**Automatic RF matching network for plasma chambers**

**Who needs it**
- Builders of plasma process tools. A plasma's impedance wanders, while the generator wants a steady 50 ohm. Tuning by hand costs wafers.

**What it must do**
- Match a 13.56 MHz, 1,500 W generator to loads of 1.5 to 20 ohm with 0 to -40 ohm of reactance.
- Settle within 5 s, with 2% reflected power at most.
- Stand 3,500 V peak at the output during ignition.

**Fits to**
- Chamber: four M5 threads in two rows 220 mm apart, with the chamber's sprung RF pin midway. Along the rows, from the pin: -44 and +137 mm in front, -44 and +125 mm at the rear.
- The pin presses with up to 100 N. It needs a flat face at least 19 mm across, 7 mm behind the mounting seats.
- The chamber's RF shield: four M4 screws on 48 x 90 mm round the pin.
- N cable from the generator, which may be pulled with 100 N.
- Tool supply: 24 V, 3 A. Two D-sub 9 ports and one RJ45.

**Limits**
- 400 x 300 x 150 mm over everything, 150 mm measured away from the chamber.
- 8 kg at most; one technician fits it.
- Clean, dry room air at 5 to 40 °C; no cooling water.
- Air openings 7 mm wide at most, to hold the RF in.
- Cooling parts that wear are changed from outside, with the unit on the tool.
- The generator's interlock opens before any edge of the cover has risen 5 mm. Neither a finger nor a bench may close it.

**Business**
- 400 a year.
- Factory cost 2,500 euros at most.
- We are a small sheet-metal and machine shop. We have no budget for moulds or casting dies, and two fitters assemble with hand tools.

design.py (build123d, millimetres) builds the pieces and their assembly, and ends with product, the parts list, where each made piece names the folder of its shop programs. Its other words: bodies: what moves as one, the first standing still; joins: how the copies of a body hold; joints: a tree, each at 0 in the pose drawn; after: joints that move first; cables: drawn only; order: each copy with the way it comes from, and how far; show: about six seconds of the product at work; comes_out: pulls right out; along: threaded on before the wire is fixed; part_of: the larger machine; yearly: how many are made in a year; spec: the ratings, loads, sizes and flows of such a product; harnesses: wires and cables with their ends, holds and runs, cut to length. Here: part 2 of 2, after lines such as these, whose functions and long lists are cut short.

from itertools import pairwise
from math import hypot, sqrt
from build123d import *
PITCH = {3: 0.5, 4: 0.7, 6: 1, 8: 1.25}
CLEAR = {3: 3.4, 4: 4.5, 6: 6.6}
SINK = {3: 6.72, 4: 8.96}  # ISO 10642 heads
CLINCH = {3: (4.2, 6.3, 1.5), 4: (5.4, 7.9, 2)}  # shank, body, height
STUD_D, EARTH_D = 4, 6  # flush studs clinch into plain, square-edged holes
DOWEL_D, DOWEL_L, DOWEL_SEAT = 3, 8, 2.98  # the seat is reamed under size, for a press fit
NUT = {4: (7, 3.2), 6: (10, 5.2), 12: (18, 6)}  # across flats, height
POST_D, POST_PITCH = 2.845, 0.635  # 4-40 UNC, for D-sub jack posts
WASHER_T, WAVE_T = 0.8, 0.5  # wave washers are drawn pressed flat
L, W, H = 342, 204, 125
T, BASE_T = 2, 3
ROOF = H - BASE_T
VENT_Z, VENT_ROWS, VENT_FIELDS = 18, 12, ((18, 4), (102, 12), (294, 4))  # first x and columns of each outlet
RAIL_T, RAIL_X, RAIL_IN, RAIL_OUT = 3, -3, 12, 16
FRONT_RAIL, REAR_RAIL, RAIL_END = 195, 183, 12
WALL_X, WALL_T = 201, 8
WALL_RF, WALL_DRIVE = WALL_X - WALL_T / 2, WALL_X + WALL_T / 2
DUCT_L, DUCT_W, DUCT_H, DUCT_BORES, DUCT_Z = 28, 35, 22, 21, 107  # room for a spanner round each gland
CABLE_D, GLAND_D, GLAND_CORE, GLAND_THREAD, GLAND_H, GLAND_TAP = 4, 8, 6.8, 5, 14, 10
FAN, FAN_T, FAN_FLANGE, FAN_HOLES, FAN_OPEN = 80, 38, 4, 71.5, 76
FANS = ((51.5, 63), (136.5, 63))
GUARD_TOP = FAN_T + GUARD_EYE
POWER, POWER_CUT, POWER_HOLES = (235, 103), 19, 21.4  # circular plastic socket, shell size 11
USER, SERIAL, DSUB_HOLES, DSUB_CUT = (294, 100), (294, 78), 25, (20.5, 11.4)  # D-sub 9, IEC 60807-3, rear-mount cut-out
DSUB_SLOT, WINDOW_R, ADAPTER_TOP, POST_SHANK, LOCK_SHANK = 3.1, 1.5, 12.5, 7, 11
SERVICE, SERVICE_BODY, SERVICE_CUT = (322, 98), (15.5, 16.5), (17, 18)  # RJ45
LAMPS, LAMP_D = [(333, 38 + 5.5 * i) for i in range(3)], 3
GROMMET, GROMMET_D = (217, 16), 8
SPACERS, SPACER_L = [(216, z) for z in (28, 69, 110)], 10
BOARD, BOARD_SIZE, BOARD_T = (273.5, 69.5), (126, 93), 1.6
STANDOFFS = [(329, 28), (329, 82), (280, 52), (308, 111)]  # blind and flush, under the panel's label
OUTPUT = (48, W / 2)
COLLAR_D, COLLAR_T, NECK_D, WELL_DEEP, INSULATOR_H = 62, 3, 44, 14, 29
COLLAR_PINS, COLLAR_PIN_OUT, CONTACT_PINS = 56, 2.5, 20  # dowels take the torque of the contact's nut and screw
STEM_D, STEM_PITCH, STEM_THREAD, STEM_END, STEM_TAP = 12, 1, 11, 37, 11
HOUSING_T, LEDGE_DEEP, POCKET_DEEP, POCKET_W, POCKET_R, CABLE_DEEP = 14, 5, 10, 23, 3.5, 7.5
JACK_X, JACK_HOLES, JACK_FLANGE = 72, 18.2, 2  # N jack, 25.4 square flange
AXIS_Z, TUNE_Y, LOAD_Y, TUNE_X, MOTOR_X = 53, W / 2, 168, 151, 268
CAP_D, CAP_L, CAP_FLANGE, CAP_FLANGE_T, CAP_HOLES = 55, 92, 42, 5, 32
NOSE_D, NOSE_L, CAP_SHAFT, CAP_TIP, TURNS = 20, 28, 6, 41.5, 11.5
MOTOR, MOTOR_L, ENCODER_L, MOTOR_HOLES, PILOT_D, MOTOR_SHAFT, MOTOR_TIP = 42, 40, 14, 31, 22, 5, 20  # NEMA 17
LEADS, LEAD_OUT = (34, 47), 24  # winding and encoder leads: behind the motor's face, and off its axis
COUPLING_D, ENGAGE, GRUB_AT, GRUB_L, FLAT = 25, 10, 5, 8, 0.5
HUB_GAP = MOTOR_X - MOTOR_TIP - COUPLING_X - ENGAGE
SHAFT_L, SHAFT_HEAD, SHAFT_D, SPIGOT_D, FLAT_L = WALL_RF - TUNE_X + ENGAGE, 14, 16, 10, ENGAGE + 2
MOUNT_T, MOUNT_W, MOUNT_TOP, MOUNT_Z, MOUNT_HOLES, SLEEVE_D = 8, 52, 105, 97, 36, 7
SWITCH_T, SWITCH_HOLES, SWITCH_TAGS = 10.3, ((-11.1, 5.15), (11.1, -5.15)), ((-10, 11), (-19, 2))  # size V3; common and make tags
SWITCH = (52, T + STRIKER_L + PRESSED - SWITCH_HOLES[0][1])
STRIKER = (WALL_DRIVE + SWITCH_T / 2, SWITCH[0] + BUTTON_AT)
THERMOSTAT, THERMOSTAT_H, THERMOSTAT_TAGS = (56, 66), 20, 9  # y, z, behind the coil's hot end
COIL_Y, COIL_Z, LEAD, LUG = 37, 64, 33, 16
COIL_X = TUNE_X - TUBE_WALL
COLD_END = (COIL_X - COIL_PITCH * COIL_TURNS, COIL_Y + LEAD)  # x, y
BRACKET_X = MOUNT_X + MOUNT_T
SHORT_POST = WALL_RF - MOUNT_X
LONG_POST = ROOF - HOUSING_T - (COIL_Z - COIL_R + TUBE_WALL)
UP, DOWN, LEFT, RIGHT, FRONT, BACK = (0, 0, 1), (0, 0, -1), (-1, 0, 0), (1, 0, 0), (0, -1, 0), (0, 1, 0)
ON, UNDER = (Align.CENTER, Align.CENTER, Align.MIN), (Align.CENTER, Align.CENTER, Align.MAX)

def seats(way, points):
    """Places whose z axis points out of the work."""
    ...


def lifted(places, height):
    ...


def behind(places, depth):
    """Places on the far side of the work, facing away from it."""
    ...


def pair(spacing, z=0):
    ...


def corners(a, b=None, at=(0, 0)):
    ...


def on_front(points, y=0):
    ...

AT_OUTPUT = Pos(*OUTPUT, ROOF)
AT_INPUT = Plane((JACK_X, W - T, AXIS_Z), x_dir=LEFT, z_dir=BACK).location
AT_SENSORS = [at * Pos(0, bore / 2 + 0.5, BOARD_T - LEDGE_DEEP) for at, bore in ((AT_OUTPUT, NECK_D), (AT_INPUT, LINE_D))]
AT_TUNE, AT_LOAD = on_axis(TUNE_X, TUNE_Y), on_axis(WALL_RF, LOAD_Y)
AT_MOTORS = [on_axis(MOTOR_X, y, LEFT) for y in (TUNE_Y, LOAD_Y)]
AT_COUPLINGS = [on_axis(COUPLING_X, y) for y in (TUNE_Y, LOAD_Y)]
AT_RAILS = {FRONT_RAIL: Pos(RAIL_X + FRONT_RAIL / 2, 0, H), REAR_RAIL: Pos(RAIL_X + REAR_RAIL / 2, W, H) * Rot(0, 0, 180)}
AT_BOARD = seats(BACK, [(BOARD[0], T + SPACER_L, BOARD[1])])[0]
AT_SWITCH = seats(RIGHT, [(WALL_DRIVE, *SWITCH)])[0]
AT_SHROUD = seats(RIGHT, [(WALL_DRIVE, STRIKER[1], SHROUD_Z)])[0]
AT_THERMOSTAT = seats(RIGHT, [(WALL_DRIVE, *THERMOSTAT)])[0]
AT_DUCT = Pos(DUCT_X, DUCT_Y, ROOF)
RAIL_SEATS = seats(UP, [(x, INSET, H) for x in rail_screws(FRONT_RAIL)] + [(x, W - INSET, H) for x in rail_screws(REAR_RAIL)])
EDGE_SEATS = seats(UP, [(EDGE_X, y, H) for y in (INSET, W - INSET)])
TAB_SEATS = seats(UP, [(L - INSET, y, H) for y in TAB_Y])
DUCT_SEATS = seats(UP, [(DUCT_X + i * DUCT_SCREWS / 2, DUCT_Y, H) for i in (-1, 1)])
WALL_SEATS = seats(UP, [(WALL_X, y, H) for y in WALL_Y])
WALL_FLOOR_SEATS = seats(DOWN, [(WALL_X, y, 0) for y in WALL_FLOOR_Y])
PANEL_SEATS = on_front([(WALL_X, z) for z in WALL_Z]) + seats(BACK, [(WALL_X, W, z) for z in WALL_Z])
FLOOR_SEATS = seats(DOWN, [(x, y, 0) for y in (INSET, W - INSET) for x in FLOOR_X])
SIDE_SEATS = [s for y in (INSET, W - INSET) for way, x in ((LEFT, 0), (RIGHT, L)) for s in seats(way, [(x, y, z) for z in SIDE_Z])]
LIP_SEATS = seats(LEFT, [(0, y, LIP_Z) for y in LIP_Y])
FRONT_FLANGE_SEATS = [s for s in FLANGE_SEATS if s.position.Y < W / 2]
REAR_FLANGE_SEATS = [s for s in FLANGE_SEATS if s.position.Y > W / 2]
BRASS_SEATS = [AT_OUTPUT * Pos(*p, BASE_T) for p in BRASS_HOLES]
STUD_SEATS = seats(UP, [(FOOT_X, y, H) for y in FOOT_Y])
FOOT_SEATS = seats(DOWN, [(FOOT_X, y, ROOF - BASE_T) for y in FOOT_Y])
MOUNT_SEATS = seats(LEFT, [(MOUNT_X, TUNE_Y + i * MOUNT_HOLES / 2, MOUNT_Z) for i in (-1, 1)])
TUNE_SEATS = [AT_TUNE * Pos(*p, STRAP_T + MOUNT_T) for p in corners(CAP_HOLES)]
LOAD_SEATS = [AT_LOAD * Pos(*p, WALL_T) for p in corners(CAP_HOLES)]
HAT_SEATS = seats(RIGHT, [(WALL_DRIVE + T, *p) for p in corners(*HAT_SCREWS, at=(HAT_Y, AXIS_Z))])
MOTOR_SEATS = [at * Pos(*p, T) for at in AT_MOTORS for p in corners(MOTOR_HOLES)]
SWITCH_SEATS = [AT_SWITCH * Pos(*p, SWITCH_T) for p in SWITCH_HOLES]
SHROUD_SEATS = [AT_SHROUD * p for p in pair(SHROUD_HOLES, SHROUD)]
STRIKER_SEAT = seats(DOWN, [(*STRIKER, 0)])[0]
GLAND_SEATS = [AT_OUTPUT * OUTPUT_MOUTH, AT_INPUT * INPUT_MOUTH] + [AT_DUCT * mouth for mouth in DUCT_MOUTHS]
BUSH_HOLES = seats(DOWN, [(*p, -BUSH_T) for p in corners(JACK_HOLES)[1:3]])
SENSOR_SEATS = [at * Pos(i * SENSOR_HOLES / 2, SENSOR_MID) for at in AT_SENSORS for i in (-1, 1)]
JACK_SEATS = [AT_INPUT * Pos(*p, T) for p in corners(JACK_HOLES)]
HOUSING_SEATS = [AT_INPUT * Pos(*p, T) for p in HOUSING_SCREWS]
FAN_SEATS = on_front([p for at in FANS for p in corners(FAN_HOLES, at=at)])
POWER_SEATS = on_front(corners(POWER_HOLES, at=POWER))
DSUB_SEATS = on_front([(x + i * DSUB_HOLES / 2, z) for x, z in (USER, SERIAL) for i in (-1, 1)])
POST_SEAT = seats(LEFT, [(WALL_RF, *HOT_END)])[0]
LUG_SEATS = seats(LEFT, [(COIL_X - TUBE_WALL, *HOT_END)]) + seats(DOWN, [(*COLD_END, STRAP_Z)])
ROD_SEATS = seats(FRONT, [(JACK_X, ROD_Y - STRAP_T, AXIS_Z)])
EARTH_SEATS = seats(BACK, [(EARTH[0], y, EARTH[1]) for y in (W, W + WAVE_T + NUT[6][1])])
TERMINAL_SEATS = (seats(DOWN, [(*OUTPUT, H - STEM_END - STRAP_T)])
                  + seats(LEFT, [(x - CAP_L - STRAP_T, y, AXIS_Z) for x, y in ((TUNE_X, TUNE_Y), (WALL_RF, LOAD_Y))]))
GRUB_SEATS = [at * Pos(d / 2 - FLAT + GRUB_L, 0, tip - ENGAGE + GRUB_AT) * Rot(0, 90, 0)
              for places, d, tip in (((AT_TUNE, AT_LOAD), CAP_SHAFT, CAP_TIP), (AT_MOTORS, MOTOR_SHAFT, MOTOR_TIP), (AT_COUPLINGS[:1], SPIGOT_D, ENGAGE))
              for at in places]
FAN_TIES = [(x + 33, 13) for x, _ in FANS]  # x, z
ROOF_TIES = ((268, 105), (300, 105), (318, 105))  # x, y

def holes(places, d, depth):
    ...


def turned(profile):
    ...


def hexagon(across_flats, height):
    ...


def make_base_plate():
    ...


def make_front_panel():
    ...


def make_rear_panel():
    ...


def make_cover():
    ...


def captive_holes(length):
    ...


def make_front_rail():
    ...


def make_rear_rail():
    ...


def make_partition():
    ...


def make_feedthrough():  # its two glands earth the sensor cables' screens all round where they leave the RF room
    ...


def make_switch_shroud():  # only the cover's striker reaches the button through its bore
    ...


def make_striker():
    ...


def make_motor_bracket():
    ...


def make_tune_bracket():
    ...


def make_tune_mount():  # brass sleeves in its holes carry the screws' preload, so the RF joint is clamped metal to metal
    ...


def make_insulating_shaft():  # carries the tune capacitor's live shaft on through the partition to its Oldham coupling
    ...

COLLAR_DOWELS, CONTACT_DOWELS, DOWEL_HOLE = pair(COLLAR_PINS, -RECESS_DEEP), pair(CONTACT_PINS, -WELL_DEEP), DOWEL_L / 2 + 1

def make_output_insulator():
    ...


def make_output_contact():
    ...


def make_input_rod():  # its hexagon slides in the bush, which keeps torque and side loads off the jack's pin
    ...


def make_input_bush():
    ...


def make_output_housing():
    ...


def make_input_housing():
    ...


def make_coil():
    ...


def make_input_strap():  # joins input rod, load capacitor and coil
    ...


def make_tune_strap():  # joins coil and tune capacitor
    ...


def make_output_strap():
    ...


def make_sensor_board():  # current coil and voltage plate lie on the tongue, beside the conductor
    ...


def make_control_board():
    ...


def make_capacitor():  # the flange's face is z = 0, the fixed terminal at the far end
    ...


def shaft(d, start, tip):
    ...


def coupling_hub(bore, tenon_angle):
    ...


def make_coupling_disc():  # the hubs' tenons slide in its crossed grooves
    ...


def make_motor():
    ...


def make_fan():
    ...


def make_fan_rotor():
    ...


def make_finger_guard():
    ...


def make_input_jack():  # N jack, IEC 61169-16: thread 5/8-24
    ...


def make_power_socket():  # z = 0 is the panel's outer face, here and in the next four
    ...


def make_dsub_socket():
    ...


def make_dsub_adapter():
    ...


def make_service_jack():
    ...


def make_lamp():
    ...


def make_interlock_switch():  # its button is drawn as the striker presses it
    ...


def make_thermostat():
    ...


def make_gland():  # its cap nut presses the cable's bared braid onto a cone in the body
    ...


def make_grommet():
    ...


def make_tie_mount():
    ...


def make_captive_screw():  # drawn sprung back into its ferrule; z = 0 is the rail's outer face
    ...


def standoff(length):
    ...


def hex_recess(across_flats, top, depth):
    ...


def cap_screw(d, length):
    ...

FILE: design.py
def flat_screw(d, length):
    with BuildPart() as p:
        turned([(0, 0), (SINK[d] / 2, 0), (d / 2, (d - SINK[d]) / 2), (d / 2, -length), (0, -length)])
        hex_recess((d + 1) / 2, 0, 0.45 * d)
    return p.part


def pan_screw(length):
    with BuildPart() as p:
        Cylinder(2.8, 2.4, align=ON)
        fillet(p.edges().sort_by(Axis.Z)[-1], 1.3)
        Cylinder(1.5, length, align=UNDER)
        with Locations((0, 0, 2.4)), PolarLocations(0, 2, 0, 180):
            Box(3, 0.7, 3, mode=Mode.SUBTRACT)
    return p.part


def make_set_screw():
    with BuildPart() as p:
        Cylinder(2, GRUB_L, align=UNDER)
        chamfer(p.edges().sort_by(Axis.Z)[0], 0.45)
        hex_recess(2, 0, 2.3)
    return p.part


def make_dowel():
    with BuildPart() as p:
        Cylinder(DOWEL_D / 2, DOWEL_L, align=ON)
        chamfer(p.edges().filter_by(GeomType.CIRCLE), 0.3)
    return p.part


def ring(bore, outside, height):
    with BuildPart() as p:
        Cylinder(outside / 2, height, align=ON)
        Hole(bore / 2)
    return p.part


def nut(d, across_flats, height):
    with BuildPart() as p:
        hexagon(across_flats, height)
        Hole(d / 2)
    return p.part


def clinch_nut(d):
    shank, body, height = CLINCH[d]
    with BuildPart() as p:
        Cylinder(body / 2, height, align=ON)
        Cylinder(shank / 2, 0.9, align=UNDER)
        Hole(d / 2)
    return p.part


def flush_stud(d, length):  # without the ribbed head that is pressed into the sheet
    with BuildPart() as p:
        Cylinder(d / 2, length, align=ON)
    return p.part


def make_board_standoff():  # likewise
    with BuildPart() as p:
        Cylinder(CLINCH[4][0] / 2, T + SPACER_L, align=ON)
        holes([Pos(0, 0, T + SPACER_L)], 3, 6)
    return p.part


def hex_bolt(d, across_flats, head, length):
    with BuildPart() as p:
        hexagon(across_flats, head)
        Cylinder(d / 2, length, align=UNDER)
    return p.part


def jack_screw(shank):
    with BuildPart() as p:
        hexagon(5, 4.5)
        Cylinder(POST_D / 2, shank, align=UNDER)
        holes([Pos(0, 0, 4.5)], POST_D, 3.8)
    return p.part


if __name__ == "__main__":
    capacitor, motor, sensor_board = make_capacitor(), make_motor(), make_sensor_board()
    capacitor_shaft, motor_shaft = shaft(CAP_SHAFT, 0, CAP_TIP), shaft(MOTOR_SHAFT, -MOTOR_L, MOTOR_TIP)
    fan, rotor, guard = make_fan(), make_fan_rotor(), make_finger_guard()
    dsub, lamp, tie_mount, captive = make_dsub_socket(), make_lamp(), make_tie_mount(), make_captive_screw()
    jack_post, lock_screw, set_screw, spacer = jack_screw(POST_SHANK), jack_screw(LOCK_SHANK), make_set_screw(), nut(3, 5.5, SPACER_L)
    disc, motor_hub, gland, dowel = make_coupling_disc(), coupling_hub(MOTOR_SHAFT, 90), make_gland(), make_dowel()
    sleeve, board_standoff = ring(CLEAR[4], SLEEVE_D, MOUNT_T), make_board_standoff()
    clinch3, clinch4, stud, nut4, nut6 = clinch_nut(3), clinch_nut(4), flush_stud(STUD_D, 12), nut(4, *NUT[4]), nut(6, *NUT[6])
    washer, wave3, wave4, wave6 = ring(4.3, 9, WASHER_T), ring(3.2, 7, WAVE_T), ring(4.3, 9, WAVE_T), ring(6.4, 12, WAVE_T)
    flat4, bolt4, bolt6 = flat_screw(4, 12), hex_bolt(4, 7, 2.8, 8), hex_bolt(6, 10, 4, 10)
    flat3 = {length: flat_screw(3, length) for length in (6, 8, 10)}
    cap3 = {length: cap_screw(3, length) for length in (6, 8)}
    cap4 = {length: cap_screw(4, length) for length in (10, 12, 14, 16)}
    pan3 = {length: pan_screw(length) for length in (6, 8, 10, 16, 20)}
    assembly = Compound(children=[
        make_base_plate(),  # Base plate-1
        make_front_panel(),  # Front panel-1
        make_rear_panel(),  # Rear panel-1
        make_cover(),  # Cover-1
        make_partition(),  # Partition-1
        AT_RAILS[FRONT_RAIL] * make_front_rail(),  # Front rail-1
        AT_RAILS[REAR_RAIL] * make_rear_rail(),  # Rear rail-1
        AT_DUCT * make_feedthrough(),  # Feedthrough-1
        *[at * gland for at in GLAND_SEATS],  # Cable gland
        Pos(*OUTPUT, H) * make_output_insulator(),  # Output insulator-1
        Pos(*OUTPUT, H) * make_output_contact(),  # Output contact-1
        *[AT_OUTPUT * at * dowel for at in lifted(COLLAR_DOWELS, COLLAR_PIN_OUT - DOWEL_L)],  # Dowel
        *[Pos(*OUTPUT, H) * at * dowel for at in lifted(CONTACT_DOWELS, -DOWEL_L / 2)],  # Dowel
        Pos(*OUTPUT, H - INSULATOR_H - WAVE_T) * ring(13, 24, WAVE_T),  # Lock washer M12-1
        Pos(*OUTPUT, H - INSULATOR_H - WAVE_T - NUT[STEM_D][1]) * nut(STEM_D, *NUT[STEM_D]),  # Contact nut-1
        AT_OUTPUT * make_output_housing(),  # Output sensor housing-1
        AT_INPUT * make_input_housing(),  # Input sensor housing-1
        *[at * Rot(0, 180, 0) * sensor_board for at in AT_SENSORS],  # Sensor board
        AT_INPUT * Pos(0, 0, T) * make_input_jack(),  # Input jack-1
        AT_INPUT * make_input_rod(),  # Input rod-1
        AT_INPUT * Pos(0, 0, -HOUSING_T) * make_input_bush(),  # Input bush-1
        make_input_strap(),  # Input strap-1
        Plane((COIL_X, COIL_Y, COIL_Z), x_dir=BACK, z_dir=LEFT).location * make_coil(),  # Coil-1
        seats(RIGHT, [(TUNE_X, TUNE_Y, AXIS_Z)])[0] * make_tune_strap(),  # Tune strap-1
        make_output_strap(),  # Output strap-1
        POST_SEAT * standoff(SHORT_POST),  # Short standoff-1
        seats(DOWN, [(*COLD_END, ROOF - HOUSING_T)])[0] * standoff(LONG_POST),  # Long standoff-1
        make_tune_bracket(),  # Tune bracket-1
        seats(RIGHT, [(BRACKET_X, TUNE_Y, AXIS_Z)])[0] * make_tune_mount(),  # Tune mount-1
        *[at * sleeve for at in lifted(TUNE_SEATS + MOUNT_SEATS, -MOUNT_T)],  # Sleeve
        AT_TUNE * capacitor,  # Tune capacitor-1
        AT_TUNE * capacitor_shaft,  # Tune capacitor shaft-1
        AT_LOAD * capacitor,  # Load capacitor-1
        AT_LOAD * capacitor_shaft,  # Load capacitor shaft-1
        AT_TUNE * Pos(0, 0, CAP_TIP - ENGAGE) * make_insulating_shaft(),  # Insulating shaft-1
        AT_COUPLINGS[0] * coupling_hub(SPIGOT_D, 0),  # Tune coupling hub-1
        AT_COUPLINGS[1] * coupling_hub(CAP_SHAFT, 0),  # Load coupling hub-1
        *[at * disc for at in lifted(AT_COUPLINGS, ENGAGE + HUB_GAP / 2)],  # Coupling disc
        *[at * motor_hub for at in lifted(AT_MOTORS, MOTOR_TIP - ENGAGE)],  # Motor coupling hub
        *[at * set_screw for at in GRUB_SEATS],  # Set screw
        make_motor_bracket(),  # Motor bracket-1
        AT_MOTORS[0] * Rot(0, 0, -90) * motor,  # Motor-1
        AT_MOTORS[1] * motor,  # Motor-2
        *[at * motor_shaft for at in AT_MOTORS],  # Motor shaft
        AT_BOARD * make_control_board(),  # Control board-1
        on_front([POWER])[0] * make_power_socket(),  # Power socket-1
        on_front([USER])[0] * dsub,  # User socket-1
        on_front([SERIAL])[0] * dsub,  # Serial socket-1
        on_front([USER])[0] * make_dsub_adapter(),  # Adapter-1
        *[at * lock_screw for at in lifted(DSUB_SEATS[:2], ADAPTER_TOP)],  # Adapter screw
        on_front([SERVICE])[0] * make_service_jack(),  # Service jack-1
        *[at * lamp for at in on_front(LAMPS)],  # Status LED
        AT_SWITCH * make_interlock_switch(),  # Interlock switch-1
        AT_SHROUD * make_switch_shroud(),  # Switch shroud-1
        Pos(*STRIKER, T) * make_striker(),  # Striker-1
        AT_THERMOSTAT * make_thermostat(),  # Thermostat-1
        *[at * fan for at in on_front(FANS)],  # Fan
        *[at * rotor for at in on_front(FANS)],  # Fan rotor
        *[at * guard for at in on_front(FANS, -FAN_T)],  # Finger guard
        on_front([GROMMET])[0] * make_grommet(),  # Grommet-1
        *[at * tie_mount for at in on_front(FAN_TIES)],  # Tie mount
        *[Pos(x, y, ROOF) * Rot(180, 0, 90 * (x > WALL_X)) * tie_mount for x, y in ROOF_TIES],  # Tie mount
        *[at * hole * captive for length, at in AT_RAILS.items() for hole in captive_holes(length)],  # Captive screw
        *[at * clinch3 for at in behind(FRONT_FLANGE_SEATS + REAR_FLANGE_SEATS, T)],  # Clinch nut M3
        *[at * clinch3 for at in behind(LIP_SEATS + TAB_SEATS, T + BASE_T)],  # Clinch nut M3
        *[at * clinch4 for at in behind(FAN_SEATS, T) + behind(MOUNT_SEATS, MOUNT_T + BASE_T)],  # Clinch nut M4
        *[at * stud for at in behind(STUD_SEATS, 0)],  # Flush stud
        *[at * flat3[10] for at in lifted(RAIL_SEATS, RAIL_T)],  # Rail screw
        *[at * flat3[8] for at in DUCT_SEATS + EDGE_SEATS + TAB_SEATS],  # Base screw
        *[at * flat3[6] for at in FLOOR_SEATS + WALL_FLOOR_SEATS],  # Cover screw
        *[at * cap3[6] for at in sorted(SIDE_SEATS, key=lambda s: s.position.X)],  # End screw
        *[at * cap3[8] for at in lifted(LIP_SEATS, WAVE_T)],  # Lip screw
        *[at * pan3[6] for at in PANEL_SEATS],  # Panel screw
        *[at * flat4 for at in WALL_SEATS],  # Partition screw
        *[at * flat4 for at in BRASS_SEATS],  # Brass screw
        *[at * pan3[6] for at in SENSOR_SEATS],  # Sensor screw
        *[at * pan3[10] for at in HOUSING_SEATS + lifted(JACK_SEATS, JACK_FLANGE)],  # Input screw
        *[AT_INPUT * at * pan3[8] for at in lifted(BUSH_HOLES, HOUSING_T)],  # Bush screw
        *[at * nut4 for at in lifted(FOOT_SEATS, WAVE_T)],  # Foot nut
        *[at * washer for at in TUNE_SEATS + MOUNT_SEATS],  # Washer
        *[at * cap4[16] for at in lifted(TUNE_SEATS + MOUNT_SEATS, WASHER_T + WAVE_T)],  # Mount screw
        *[at * cap4[14] for at in lifted(LOAD_SEATS, WAVE_T)],  # Flange screw
        *[at * cap4[10] for at in lifted(HAT_SEATS, WAVE_T)],  # Bracket screw
        *[at * wave3 for at in MOTOR_SEATS + LIP_SEATS],  # Lock washer M3
        *[at * cap3[6] for at in lifted(MOTOR_SEATS, WAVE_T)],  # Motor screw
        *[at * pan3[16] for at in SWITCH_SEATS],  # Switch screw
        *[at * pan3[20] for at in SHROUD_SEATS],  # Shroud screw
        STRIKER_SEAT * flat3[8],  # Striker screw-1
        *[at * wave4 for at in LUG_SEATS + lifted(FAN_SEATS, FAN_FLANGE) + lifted(FAN_SEATS, GUARD_TOP)],  # Lock washer M4
        *[at * wave4 for at in lifted(TUNE_SEATS + MOUNT_SEATS, WASHER_T) + HAT_SEATS + LOAD_SEATS + FOOT_SEATS],  # Lock washer M4
        *[at * bolt4 for at in lifted(LUG_SEATS, WAVE_T)],  # Lug screw
        *[at * wave6 for at in TERMINAL_SEATS + ROD_SEATS + EARTH_SEATS],  # Lock washer M6
        *[at * nut6 for at in lifted(EARTH_SEATS, WAVE_T)],  # Terminal nut
        lifted(EARTH_SEATS, -T)[0] * flush_stud(EARTH_D, 20),  # Earth stud-1
        *[at * bolt6 for at in lifted(TERMINAL_SEATS + ROD_SEATS, WAVE_T)],  # Terminal screw
        *[at * cap4[10] for at in lifted(FAN_SEATS, FAN_FLANGE + WAVE_T)],  # Fan screw
        *[at * cap4[12] for at in lifted(FAN_SEATS, GUARD_TOP + WAVE_T)],  # Guard screw
        *[at * nut4 for at in behind(FAN_SEATS, FAN_FLANGE - FAN_T)],  # Guard nut
        *[at * spacer for at in behind(on_front(SPACERS), T)],  # Spacer
        *[at * pan3[6] for at in behind(on_front(SPACERS), T + SPACER_L + BOARD_T) + on_front(SPACERS) + POWER_SEATS],  # Board screw
        *[at * board_standoff for at in behind(on_front(STANDOFFS), 0)],  # Board standoff
        *[at * pan3[6] for at in behind(on_front(STANDOFFS), T + SPACER_L + BOARD_T)],  # Board screw
        *[at * jack_post for at in DSUB_SEATS],  # Jack post
    ])


def made(folder, material, finish):
    return {"folder": folder, "material": material, "finish": finish}


def bought(name, finish="stainless steel", **more):
    return {"bought": name, "finish": finish, **more}


def thread(d, start, end, at=(0, 0), male=False, pitch=None):
    return {"male": male, "d": d, "pitch": pitch or PITCH[d], "from": [*at, start], "to": [*at, end]}


def each(name, first, last):
    return [f"{name}-{n}" for n in range(first, last + 1)]


def put(copies, way=None, travel=20):
    return {"put": [copies] if isinstance(copies, str) else copies, **({"from": way, "travel": travel} if way else {})}


def between_flanges(name, first, along):
    """Fasteners that go in sideways between a fan's two flanges, from above and from below."""
    return [{"put": [f"{name}-{first + n}" for n in numbers], "path": [[0, along, 0], [0, 0, 15 * side]]}
            for numbers, side in (((0, 1, 4, 5), 1), ((2, 3, 6, 7), -1))]


def plug(ref, board="Control board-1"):
    return {"board": board, "ref": ref, "keyed": "marked with its socket's number"}


def roof_tie(n, along, drop=6):
    return {"tie": f"Tie mount-{n + 3}", "at": [*ROOF_TIES[n], ROOF - drop], "along": along}


THREADED = {"fitted_in_place": True}  # the housing goes on after the wires are through their hole
WINDINGS = [("{}_A2", "AWG24 black", 1), ("{}_A1", "AWG24 green", 1), ("{}_B1", "AWG24 red", 1), ("{}_B2", "AWG24 blue", 1)]
ENCODER = [(net, f"AWG26 {colour}", 0.03) for net, colour in
           (("+5V", "red"), ("SELECT", "yellow"), ("CLOCK", "green"), ("{}_ANGLE", "white"), ("GND", "black"))]


def motor_harness(axis, wires, ref, run, tie=None):
    x = MOTOR_X + LEADS[wires is ENCODER]
    motor = ({"on": "Motor-1", "at": [x, TUNE_Y - LEAD_OUT, AXIS_Z], "out": FRONT, "row": UP} if axis == "Tune" else
             {"on": "Motor-2", "at": [x, LOAD_Y, AXIS_Z + LEAD_OUT], "out": UP, "row": BACK})
    return {"name": f"{axis} {'encoder' if wires is ENCODER else 'motor'}", "after": "Rail screw-1",
            "ends": {"motor": {"by": "lead", **motor}, "board": plug(ref)},
            "holds": {"tie": roof_tie(tie, FRONT)} if tie else {}, "runs": [{"via": ["motor", *run, "board"], "cover": "twisted"}],
            "wires": [[net.format(axis.upper()), f"motor.{n}", f"board.{n}", *wire] for n, (net, *wire) in enumerate(wires, 1)]}


def fan_plug(n, out, mate):
    x, z = FAN_TIES[n - 1]
    return {"by": "JST SM 3", "at": [x - 28, -6, z], "out": out, "row": UP, "mates": mate, "keyed": "lies under its own fan"}


def fan_wires(n, start, end, shift=0):
    return [[net.format(n), f"{start}.{pin}", f"{end}.{pin + shift}", f"AWG24 {colour}", amps]
            for pin, (net, colour, amps) in enumerate(FAN_PINS, 1)]


def fan_lead(n):
    x, z = FANS[n - 1]
    return {"name": f"Fan lead {n}", "after": "Rail screw-1",
            "ends": {"fan": {"on": f"Fan-{n}", "by": "lead", "at": [x - 28, -FAN_FLANGE / 2, z - FAN / 2], "out": DOWN, "row": RIGHT},
                     "plug": fan_plug(n, LEFT, f"Fans.fan{n}")},
            "runs": [["fan", 29, "plug"]], "wires": fan_wires(n, "fan", "plug")}


def loop_harness(name, copy, tags, out, ref, nets, length):
    return {"name": name, "after": "Rail screw-1",
            "ends": {"board": plug(ref), "switch": {"on": copy, "by": "solder", "out": out, "at": tags["1"], "pins": tags}},
            "runs": [{"via": ["switch", length, "board"], "cover": "twisted"}],
            "wires": [[net, f"switch.{n}", f"board.{n}", "AWG24 yellow", 0.1] for n, net in enumerate(nets, 1)]}


def in_gland(n, height):
    return {"at": list(lifted(GLAND_SEATS, height)[n - 1].position), "along": RIGHT}


SHEET, PLATE, PALE, SILVER = "aluminium 5052-H32", "aluminium 6061-T6", "aluminium", "silver"
TUNE_UNIT = "vacuum variable capacitor 50-500 pF 4.8 kV 92 A, 11.5 turns between its own stops"
LOAD_UNIT = "vacuum variable capacitor 150-1500 pF 2.4 kV 85 A, 11.5 turns between its own stops"
MOTOR_UNIT = "stepper motor NEMA 17, 1 A 0.4 N m, with battery-free multi-turn absolute encoder (5 V, SPI) and leads"
COUPLING_UNIT = "Oldham coupling 25, aluminium hubs, acetal disc, 3 N m, for 1.9 mm of offset and 3 degrees"
FAN_UNIT = "fan 80 x 80 x 38, 24 V 12 W, 136 m3/h, 200 Pa, with tacho output and leads"
CAP_THREADS = [thread(4, 0, -CAP_FLANGE_T, c) for c in corners(CAP_HOLES)] + [thread(6, -CAP_L, 10 - CAP_L)]
DSUB_THREADS = [thread(POST_D, -T, -T - 6, (i * DSUB_HOLES / 2, 0), pitch=POST_PITCH) for i in (-1, 1)]
TAGS = {str(n): [WALL_DRIVE + SWITCH_T / 2, SWITCH[0] + y, SWITCH[1] + z] for n, (y, z) in enumerate(SWITCH_TAGS, 1)}
HEAT_TAGS = {str(n): list((AT_THERMOSTAT * p).position) for n, p in enumerate(pair(THERMOSTAT_TAGS, THERMOSTAT_H), 1)}
HALF_TRAVEL, UNLOCKED = 180 * TURNS, 8 * 360
TUNE_COUPLING = ["Tune coupling hub-1", "Coupling disc-1", "Motor coupling hub-1"]
LOAD_COUPLING = ["Load coupling hub-1", "Coupling disc-2", "Motor coupling hub-2"]
SENSORS = ((1, "OUT", "J7"), (2, "IN", "J6"))
# The housings' glands are closed on the bench, the feedthrough's before the drives cover them
GLANDS_CLOSED = ("Sensor screw-2", "Sensor screw-4", "Terminal screw-3", "Terminal screw-3")
SENSOR_PINS = {"+5V": "red", "MAG": "yellow", "PHASE": "green", "LEVEL": "white", "GND": "black"}
FAN_PINS = [("+24V", "red", 0.5), ("TACHO{}", "blue", 0.01), ("GND", "black", 0.5)]

product = {
    "name": "RF impedance matching network",
    "yearly": 400,
    "part_of": "plasma process tool",
    "pieces": {
        "Base plate": made("base_plate", SHEET, PALE),
        "Front panel": made("front_panel", SHEET, PALE),
        "Rear panel": made("rear_panel", SHEET, PALE),
        "Cover": made("cover", SHEET, PALE),
        "Partition": made("partition", PLATE, PALE),
        "Front rail": made("front_rail", "stainless steel 304", "stainless steel"),
        "Rear rail": made("rear_rail", "stainless steel 304", "stainless steel"),
        "Feedthrough": made("feedthrough", PLATE, PALE),
        "Output insulator": made("output_insulator", "PEI", "#4e2a1a plastic"),
        "Output contact": made("output_contact", "brass C360", "gold"),
        "Output sensor housing": made("output_housing", PLATE, PALE),
        "Input sensor housing": made("input_housing", PLATE, PALE),
        "Sensor board": made("sensor_board", "FR4", "green plastic"),
        "Control board": made("control_board", "FR4", "green plastic"),
        "Input rod": made("input_rod", "brass C360", SILVER),
        "Input bush": made("input_bush", "PEI", "#4e2a1a plastic"),
        "Input strap": made("input_strap", "copper", SILVER),
        "Coil": made("coil", "copper OFHC", SILVER),
        "Tune strap": made("tune_strap", "copper", SILVER),
        "Output strap": made("output_strap", "copper", SILVER),
        "Tune bracket": made("tune_bracket", SHEET, PALE),
        "Tune mount": made("tune_mount", "PEI", "#4e2a1a plastic"),
        "Insulating shaft": made("insulating_shaft", "PEEK", "#b8a688 plastic"),
        "Switch shroud": made("switch_shroud", PLATE, PALE),
        "Striker": made("striker", "brass C360", "brass"),
        "Motor bracket": made("motor_bracket", SHEET, PALE),
        "Tune capacitor": bought(TUNE_UNIT, SILVER, grams=650, threads=CAP_THREADS),
        "Tune capacitor shaft": bought(TUNE_UNIT, grams=10),
        "Load capacitor": bought(LOAD_UNIT, SILVER, grams=700, threads=CAP_THREADS),
        "Load capacitor shaft": bought(LOAD_UNIT, grams=10),
        "Motor": bought(MOTOR_UNIT, "blackened steel", grams=310, threads=[thread(3, 0, -5, c) for c in corners(MOTOR_HOLES)]),
        "Motor shaft": bought(MOTOR_UNIT, grams=10),
        **{f"{use} coupling hub": bought(COUPLING_UNIT, PALE, grams=12, threads=[
            thread(4, 0, 0) | {"from": [COUPLING_D / 2, 0, GRUB_AT], "to": [bore / 2, 0, GRUB_AT]}])
           for use, bore in (("Tune", SPIGOT_D), ("Load", CAP_SHAFT), ("Motor", MOTOR_SHAFT))},
        "Coupling disc": bought(COUPLING_UNIT, "black plastic", grams=5),
        "Fan": bought(FAN_UNIT, "black plastic", grams=120),
        "Fan rotor": bought(FAN_UNIT, "black plastic", grams=50),
        "Finger guard": bought("wire finger guard for 80 mm fans", "chrome", grams=18),
        "Input jack": bought("N jack 50 ohm, four-hole flange, solder post", "nickel", grams=30,
                             hosted=True,  # only its thread, onto which the tool's RF cable is screwed
                             threads=[thread(15.88, 17.5, 7, male=True, pitch=1.058)]),
        "Power socket": bought("circular plastic socket size 11, 4 poles 10 A, board tails, M3 inserts", "black plastic", grams=12,
                               threads=[thread(3, -T, -T - 5, c) for c in corners(POWER_HOLES)]),
        "User socket": bought("D-sub 9 socket, filtered, upright, high body, 4-40 inserts", "nickel", grams=9, threads=DSUB_THREADS),
        "Serial socket": bought("D-sub 9 socket, upright, high body, 4-40 inserts", "black plastic", grams=8, threads=DSUB_THREADS),
        "Adapter": bought("D-sub 9 gender changer, screw-locked", "nickel", grams=14),
        "Service jack": bought("RJ45 jack, upright", "black plastic", grams=4),
        "Status LED": bought("3 mm green LED 2 V 10 mA on a spacer", "#1d4a2c plastic", grams=0.3),
        "Interlock switch": bought("V3 snap switch 5 A 250 V, pin plunger, solder tags", "black plastic", grams=7),
        "Thermostat": bought("bimetal thermostat, opens at 65 C, gold contacts 1 A 30 V, M4 stud, solder tags", "brass", grams=8,
                             threads=[thread(4, 0, -6, male=True)]),
        "Cable gland": bought("EMC cable gland M8 x 1.25, for screened cable of 3 to 4.5", "nickel", grams=7,
                              threads=[thread(GLAND_D, 0, -GLAND_THREAD, male=True)]),
        "Grommet": bought("grommet for an 8 mm hole in 2 mm sheet", "black rubber", material="rubber", grams=0.5),
        "Tie mount": bought("self-adhesive cable tie mount 12.5 x 12.5", "white plastic", material="PA6", grams=0.4),
        "Short standoff": bought("steatite standoff 12 x 45, M4 stud and insert", "white ceramic", grams=16,
                                 threads=[thread(4, 0, -7, male=True), thread(4, SHORT_POST, SHORT_POST - 9)]),
        "Long standoff": bought("steatite standoff 12 x 65, M4 stud and insert", "white ceramic", grams=22,
                                threads=[thread(4, 0, -7, male=True), thread(4, LONG_POST, LONG_POST - 9)]),
        "Captive screw": bought("captive panel screw M5, sprung, flare-in", grams=10, set=True),  # screw, spring and ferrule as one
        "Flush stud": bought("STUD M4x12"),
        "Board standoff": bought("self-clinching blind standoff M3 x 12", PALE, grams=0.7, threads=[thread(3, T + SPACER_L, T + SPACER_L - 6)]),
        "Sleeve": bought("knurled compression limiter for M4, 7 x 8", "brass", grams=1.5),
        "Dowel": bought("ISO2338 3x8"),
        "Spacer": bought("hexagon spacer M3 x 10, tapped through", "nickel", grams=1.6, threads=[thread(3, 0, SPACER_L)]),
        **{name: bought(f"D-sub jack post 4-40 x {shank}", "nickel", grams=1,
                        threads=[thread(POST_D, 0, -shank, male=True, pitch=POST_PITCH), thread(POST_D, 4.5, 0.7, pitch=POST_PITCH)])
           for name, shank in (("Jack post", POST_SHANK), ("Adapter screw", LOCK_SHANK))},
        "Contact nut": bought("ISO4035 M12x1", "brass"),
        "Brass screw": bought("ISO10642 M4x12", "brass"),
        "Lug screw": bought("ISO4017 M4x8", "brass"),
        "Terminal screw": bought("ISO4017 M6x10", "brass"),
        "Terminal nut": bought("ISO4032 M6", "brass"),
        "Earth stud": bought("STUD M6x20"),  # the tool's earth strap goes between its two nuts
        "Set screw": bought("ISO4026 M4x8"),  # with a nylon locking patch
        "Clinch nut M3": bought("CLINCH M3"),
        "Clinch nut M4": bought("CLINCH M4"),
        "Washer": bought("ISO7089 M4"),
        **{f"Lock washer M{d}": bought(f"DIN137 M{d}") for d in (3, 4, 6, 12)},
        **{f"{use} nut": bought("ISO4032 M4") for use in ("Guard", "Foot")},
        "Partition screw": bought("ISO10642 M4x12"),
        **{f"{use} screw": bought(f"ISO7045 M3x{n}") for use, n in (("Bush", 8), ("Input", 10), ("Switch", 16), ("Shroud", 20))},
        **{f"{use} screw": bought(f"ISO4762 M3x{n}") for use, n in (("End", 6), ("Motor", 6), ("Lip", 8))},
        **{f"{use} screw": bought(f"ISO4762 M4x{n}") for use, n in (("Bracket", 10), ("Fan", 10), ("Guard", 12), ("Flange", 14), ("Mount", 16))},
        **{f"{use} screw": bought(f"ISO10642 M3x{n}") for use, n in (("Cover", 6), ("Base", 8), ("Striker", 8), ("Rail", 10))},
        **{f"{use} screw": bought("ISO7045 M3x6") for use in ("Panel", "Sensor", "Board")},
    },
    "bodies": {
        "frame": ["Base plate-1"],
        "tune drive": ["Motor shaft-1", *TUNE_COUPLING, "Insulating shaft-1", "Tune capacitor shaft-1", *each("Set screw", 1, 5)[::2]],
        "load drive": ["Motor shaft-2", *LOAD_COUPLING, "Load capacitor shaft-1", *each("Set screw", 1, 5)[1::2]],
        "left rotor": ["Fan rotor-1"],
        "right rotor": ["Fan rotor-2"],
        "adapter": ["Adapter-1"],
        "left lock": ["Adapter screw-1"],
        "right lock": ["Adapter screw-2"],
    },
    "joins": [[copy, host, kind] for copies, host, kind in (
        (each("Clinch nut M3", 1, 12) + each("Clinch nut M4", 1, 8) + each("Board standoff", 1, 4), "Front panel-1", "press"),
        (each("Clinch nut M3", 13, 24) + ["Earth stud-1"], "Rear panel-1", "press"),
        (each("Clinch nut M3", 25, 27) + each("Flush stud", 1, 3), "Base plate-1", "press"),
        (each("Clinch nut M3", 28, 29), "Cover-1", "press"),
        (each("Clinch nut M4", 9, 10), "Tune bracket-1", "press"),
        (each("Sleeve", 1, 6), "Tune mount-1", "press"),
        (each("Dowel", 1, 2), "Output sensor housing-1", "press"),
        (each("Dowel", 3, 4), "Output contact-1", "press"),
        (each("Captive screw", 1, 2), "Front rail-1", "stake"),
        (each("Captive screw", 3, 4), "Rear rail-1", "stake"),
        (each("Tie mount", 1, 2), "Front panel-1", "glue"),
        (each("Tie mount", 3, 5), "Base plate-1", "glue"),
        (["Input rod-1"], "Input jack-1", "solder"),
        (["Power socket-1", "User socket-1", "Serial socket-1", "Service jack-1", *each("Status LED", 1, 3)], "Control board-1", "solder"),
    ) for copy in copies],
    "joints": [  # the drives' stops are inside the capacitors, and the energised motors hold the setting
        *[{"name": name, "type": "hinge", "on": "frame", "moves": f"{name} drive", "at": [MOTOR_X, y, AXIS_Z], "axis": RIGHT,
           "range": [-HALF_TRAVEL, HALF_TRAVEL]} for name, y in (("tune", TUNE_Y), ("load", LOAD_Y))],
        *[{"name": f"{side} fan", "type": "hinge", "on": "frame", "moves": f"{side} rotor", "at": [x, -FAN_T / 2, z], "axis": BACK}
          for side, (x, z) in zip(("left", "right"), FANS)],
        *[{"name": f"unlock {side}", "type": "screw", "on": "frame", "moves": f"{side} lock", "at": list(seat.position), "axis": FRONT,
           "pitch": POST_PITCH, "range": [0, UNLOCKED], "comes_out": True} for side, seat in zip(("left", "right"), DSUB_SEATS)],
        {"name": "unplug", "type": "slide", "on": "frame", "moves": "adapter", "at": [USER[0], 0, USER[1]], "axis": FRONT,
         "range": [0, 5], "comes_out": True, "after": {"unlock left": UNLOCKED, "unlock right": UNLOCKED}},
    ],
    "order": [
        {"group": "contact", "steps": [put("Output contact-1"), put(each("Dowel", 3, 4), DOWN, 30)]},
        {"group": "output", "steps": [
            put("Output sensor housing-1"), put(each("Dowel", 1, 2), UP), put("Cable gland-1", RIGHT),
            put("Sensor board-1", UP), put(each("Sensor screw", 1, 2), UP),
            put("Output insulator-1", UP, 40), put("@contact", UP, 45), put("Lock washer M12-1", DOWN), put("Contact nut-1", DOWN),
            put("Long standoff-1", DOWN)]},
        {"group": "feedthrough", "steps": [put("Feedthrough-1"), put("Cable gland-3", RIGHT), put("Cable gland-4", RIGHT)]},
        {"group": "mount", "steps": [put("Tune mount-1"), put(each("Sleeve", 1, 6), RIGHT)]},
        {"group": "bracket", "steps": [put("Tune bracket-1"), put(each("Clinch nut M4", 9, 10), RIGHT, 35)]},
        {"group": "partition", "steps": [
            put("Partition-1"), put(["Load capacitor-1", "Load capacitor shaft-1"], LEFT, 50),
            put(each("Lock washer M4", 29, 32), RIGHT, 40), put(each("Flange screw", 1, 4), RIGHT),
            put("Short standoff-1", LEFT), put("Interlock switch-1", RIGHT), put(each("Switch screw", 1, 2), RIGHT),
            put("Switch shroud-1", RIGHT), put(each("Shroud screw", 1, 2), RIGHT, 25), put("Thermostat-1", RIGHT)]},
        {"group": "tune", "steps": [
            put(["Tune capacitor-1", "Tune capacitor shaft-1"]), put("Tune strap-1", RIGHT, 50), put("@mount", RIGHT, 50),
            put(each("Washer", 1, 4), RIGHT, 40), put(each("Lock washer M4", 19, 22), RIGHT, 40), put(each("Mount screw", 1, 4), RIGHT, 50)]},
        {"group": "motors", "steps": [
            put("Motor bracket-1"), put(["Motor-1", "Motor shaft-1"], RIGHT, 30), put(["Motor-2", "Motor shaft-2"], RIGHT, 30),
            put(each("Lock washer M3", 1, 8), LEFT, 75), put(each("Motor screw", 1, 8), LEFT, 75)]},
        {"group": "jack", "steps": [put("Input jack-1"), put("Input rod-1", FRONT)]},
        {"group": "input", "steps": [
            put("Input sensor housing-1"), put("Cable gland-2", RIGHT), put("Sensor board-2", BACK), put(each("Sensor screw", 3, 4), BACK)]},
        {"group": "rear", "steps": [
            put("Rear panel-1"), put(each("Clinch nut M3", 13, 16), DOWN, 5), put(each("Clinch nut M3", 17, 20), UP, 5),
            put(each("Clinch nut M3", 21, 22), RIGHT, 5), put(each("Clinch nut M3", 23, 24), LEFT, 5), put("Earth stud-1", FRONT, 25),
            put("@input", FRONT), put(each("Input screw", 1, 2), BACK), put("@jack", BACK, 30), put(each("Input screw", 3, 6), BACK, 30),
            put("Input bush-1", FRONT), put(each("Bush screw", 1, 2), FRONT),
            put("Lock washer M6-5", BACK), put("Terminal nut-1", BACK), put("Lock washer M6-6", BACK), put("Terminal nut-2", BACK)]},
        {"group": "controller", "steps": [
            put("Control board-1"),
            put(["Power socket-1", "User socket-1", "Serial socket-1", "Service jack-1", *each("Status LED", 1, 3)], FRONT),
            put(each("Spacer", 1, 3), FRONT), put(each("Board screw", 1, 3), BACK)]},
        {"group": "front", "steps": [
            put("Front panel-1"), put(each("Clinch nut M3", 1, 4), DOWN, 5), put(each("Clinch nut M3", 5, 8), UP, 5),
            put(each("Clinch nut M3", 9, 10), RIGHT, 5), put(each("Clinch nut M3", 11, 12), LEFT, 5), put(each("Clinch nut M4", 1, 8), BACK),
            put(each("Board standoff", 1, 4), FRONT), put("Grommet-1", FRONT), put(each("Tie mount", 1, 2), FRONT),
            put("@controller", BACK, 30), put(each("Board screw", 4, 10) + each("Jack post", 1, 4), FRONT), put(each("Board screw", 11, 14), BACK),
            put(["Fan-1", "Fan rotor-1"], FRONT), put(["Fan-2", "Fan rotor-2"], FRONT),
            *between_flanges("Lock washer M4", 3, -3), *between_flanges("Fan screw", 1, -12), put(each("Finger guard", 1, 2), FRONT),
            put(each("Lock washer M4", 11, 18), FRONT), put(each("Guard screw", 1, 8), FRONT), *between_flanges("Guard nut", 1, 8)]},
        {"group": "cover", "steps": [
            put("Cover-1"), put(each("Clinch nut M3", 28, 29), DOWN, 5), put("Striker-1", UP), put("Striker screw-1", DOWN)]},
        {"group": "front rail", "steps": [put("Front rail-1"), put(each("Captive screw", 1, 2), DOWN)]},
        {"group": "rear rail", "steps": [put("Rear rail-1"), put(each("Captive screw", 3, 4), DOWN)]},
        put("Base plate-1"), put(each("Clinch nut M3", 25, 27), RIGHT, 5), put(each("Flush stud", 1, 3), UP), put(each("Tie mount", 3, 5), DOWN),
        put("@output", DOWN), put(each("Brass screw", 1, 4), UP),
        put("@bracket", DOWN), put(each("Lock washer M4", 33, 35), DOWN, 40), put(each("Foot nut", 1, 3), DOWN, 40),
        put("@feedthrough", DOWN), put(each("Base screw", 1, 2), UP),
        put("@partition", DOWN, 125), put(each("Partition screw", 1, 4), UP),
        put("@tune", DOWN, 125), put(each("Washer", 5, 6), LEFT), put(each("Lock washer M4", 23, 24), LEFT), put(each("Mount screw", 5, 6), LEFT),
        put("Output strap-1", DOWN, 90), put("Lock washer M6-1", DOWN, 90), put("Terminal screw-1", DOWN, 100),
        put("Lock washer M6-2", LEFT, 60), put("Terminal screw-2", LEFT, 70),

        put("Coil-1", FRONT, 85), put("Lock washer M4-1", LEFT), put("Lug screw-1", LEFT),
        put("Input strap-1", DOWN, 70), put("Lock washer M4-2", DOWN, 45), put("Lug screw-2", DOWN, 50),
        put("@rear", BACK, 40), put(each("Panel screw", 4, 6), BACK), put("Lock washer M6-4", FRONT), put("Terminal screw-4", FRONT),
        put("Lock washer M6-3", LEFT, 12), put("Terminal screw-3", LEFT, 12),
        put("Insulating shaft-1", RIGHT, 80), put(TUNE_COUPLING, RIGHT), put(LOAD_COUPLING, RIGHT), put("@motors", RIGHT, 140),
        put(each("Lock washer M4", 25, 28), RIGHT), put(each("Bracket screw", 1, 4), RIGHT), put(each("Set screw", 1, 5), DOWN, 55),
        put("@front", FRONT, 40), put(each("Panel screw", 1, 3), FRONT), put(each("Base screw", 3, 4), UP),
        put("@front rail", UP), put("@rear rail", UP), put(each("Rail screw", 1, 6), UP),
        put("@cover", DOWN, 130), put(each("Cover screw", 1, 10), DOWN), put(each("End screw", 1, 4), LEFT), put(each("End screw", 5, 8), RIGHT),
        put(each("Lock washer M3", 9, 11), LEFT), put(each("Lip screw", 1, 3), LEFT), put(each("Base screw", 5, 6), UP),
        put("Adapter-1", FRONT), put(each("Adapter screw", 1, 2), FRONT),
    ],
    "harnesses": [
        fan_lead(1), fan_lead(2),
        {"name": "Fans", "after": "Rail screw-1",
         "ends": {"board": plug("J5") | THREADED, **{f"fan{n}": fan_plug(n, RIGHT, f"Fan lead {n}.plug") for n in (1, 2)}},
         "holds": {f"tie{n}": {"tie": f"Tie mount-{n}", "at": [x, -6, z], "along": RIGHT} for n, (x, z) in enumerate(FAN_TIES, 1)},
         "runs": [["fan1", 16.5, "tie1", 90, [140, -13, 13], "tie2"], ["fan2", 16.5, "tie2"],
                  ["tie2", 125, [190, -8, 17], [210, -12, 17], [GROMMET[0], -4, GROMMET[1]], [GROMMET[0], 20, GROMMET[1]], [225, 40, 22], "board"]],
         "wires": fan_wires(1, "fan1", "board") + fan_wires(2, "fan2", "board", len(FAN_PINS))},
        {"name": "Sensors", "after": "Rail screw-1",  # each braid is bared in both its glands and carries no signal
         "ends": {name: end for n, side, ref in SENSORS for name, end in (
             (side, {"board": f"Sensor board-{n}", "ref": "J1", "out": RIGHT, "after": f"Sensor board-{n}"}),
             (f"cores{n}", {"by": "strip", **in_gland(n, -GLAND_THREAD - 2)}), (ref, plug(ref) | THREADED))},
         "holds": {"drive": roof_tie(0, FRONT, 8), **{f"gland{n}": {"by": f"Cable gland-{n}", "after": step, **in_gland(n, GLAND_H / 2)}
                                                      for n, step in enumerate(GLANDS_CLOSED, 1)}},
         "runs": [["OUT", 33, "cores1", 14, "gland1", 137, in_gland(3, -DUCT_L)["at"], "gland3", 66, "drive", 90, "J7"],
                  ["IN", 20, "cores2", 14, "gland2", 133, in_gland(4, -DUCT_L)["at"], "gland4", 82, "drive", 90, "J6"]],
         "wires": [[net, f"{side}.{pin}", f"cores{n}.{pin}", f"AWG28 {colour}", 0.04]
                   for n, side, _ in SENSORS for pin, (net, colour) in enumerate(SENSOR_PINS.items(), 1)],
         "cables": [{"kind": "5x0.08 screened cable", "d": CABLE_D, "from": f"cores{n}", "to": ref, "cores": [
             [net if net == "GND" else f"{net}>{side}_{net}_LINE", str(pin), str(pin), colour, 0.04]
             for pin, (net, colour) in enumerate(SENSOR_PINS.items(), 1)]} for n, side, ref in SENSORS]},
        loop_harness("Interlock", "Interlock switch-1", TAGS, UP, "J12", ("LOCK1", "COVER_SHUT"), 55),
        loop_harness("Thermostat", "Thermostat-1", HEAT_TAGS, RIGHT, "J14", ("COVER_SHUT", "COOL"), 60),
        motor_harness("Tune", WINDINGS, "J8", [80]), motor_harness("Tune", ENCODER, "J9", [60]),
        motor_harness("Load", WINDINGS, "J10", [85, "tie", 115], 1), motor_harness("Load", ENCODER, "J11", [85, "tie", 108], 2),
    ],
    "show": [
        {"light": True, "seconds": 0.5},
        {"move": {"tune": 1500, "load": -1100, "left fan": 2160, "right fan": 2160}, "seconds": 3, "steady": True},
        {"move": {"tune": -700, "load": 600, "left fan": 4320, "right fan": 4320}, "seconds": 3, "steady": True},
    ],
    "spec": {
        "volts": 24, "watts": 60,  # the supply of drives, fans and controller
        "rf_watts": 1500, "mhz": 13.56, "grams": 6500, "range_c": [5, 40], "hot": {"Coil-1": 115},
        "load_ohms": {"r": [1.2, 25], "x": [-60, 0]},  # a capacitive plasma; -45 at 25 ohm
        "trips": {"tune_capacitor_peak_volts": 4800, "output_peak_volts": 4000, "output_amps": 37,
                  "fan_rpm": 4000, "partition_c": 65},  # each opens the interlock
        "mates": [["Input jack-1", "N jack"], *(["Motor bracket-1", "NEMA 17 mount", [MOTOR_X, y, AXIS_Z], RIGHT] for y in (TUNE_Y, LOAD_Y)),
                  ["Front rail-1", "chamber seat"], ["Rear rail-1", "chamber seat"], ["Base plate-1", "RF shield seat", [*OUTPUT, H], UP],
                  ["Output contact-1", "sprung RF pin"], ["User socket-1", "D-sub 9"], ["Serial socket-1", "D-sub 9"],
                  ["Power socket-1", "circular socket 11"], ["Service jack-1", "RJ45"]],
        "flows": [{"of": "air", "bar": 0, "in": [FANS[1][0], 2 * T, FANS[1][1]], "out": [VENT_FIELDS[1][0], W - 2 * T, VENT_Z], "bore": 5}],
        "work": [{"drive": axis, "by": "motor", "out": axis, "travel": 2 * HALF_TRAVEL, "newtons": 200, "rated": 300}  # running, not holding, torque
                 for axis in ("tune", "load")],
        "loads": [{"on": "Output contact-1", "newtons": 100, "way": DOWN}, {"on": "Input jack-1", "newtons": 100, "way": BACK}],
    },
}
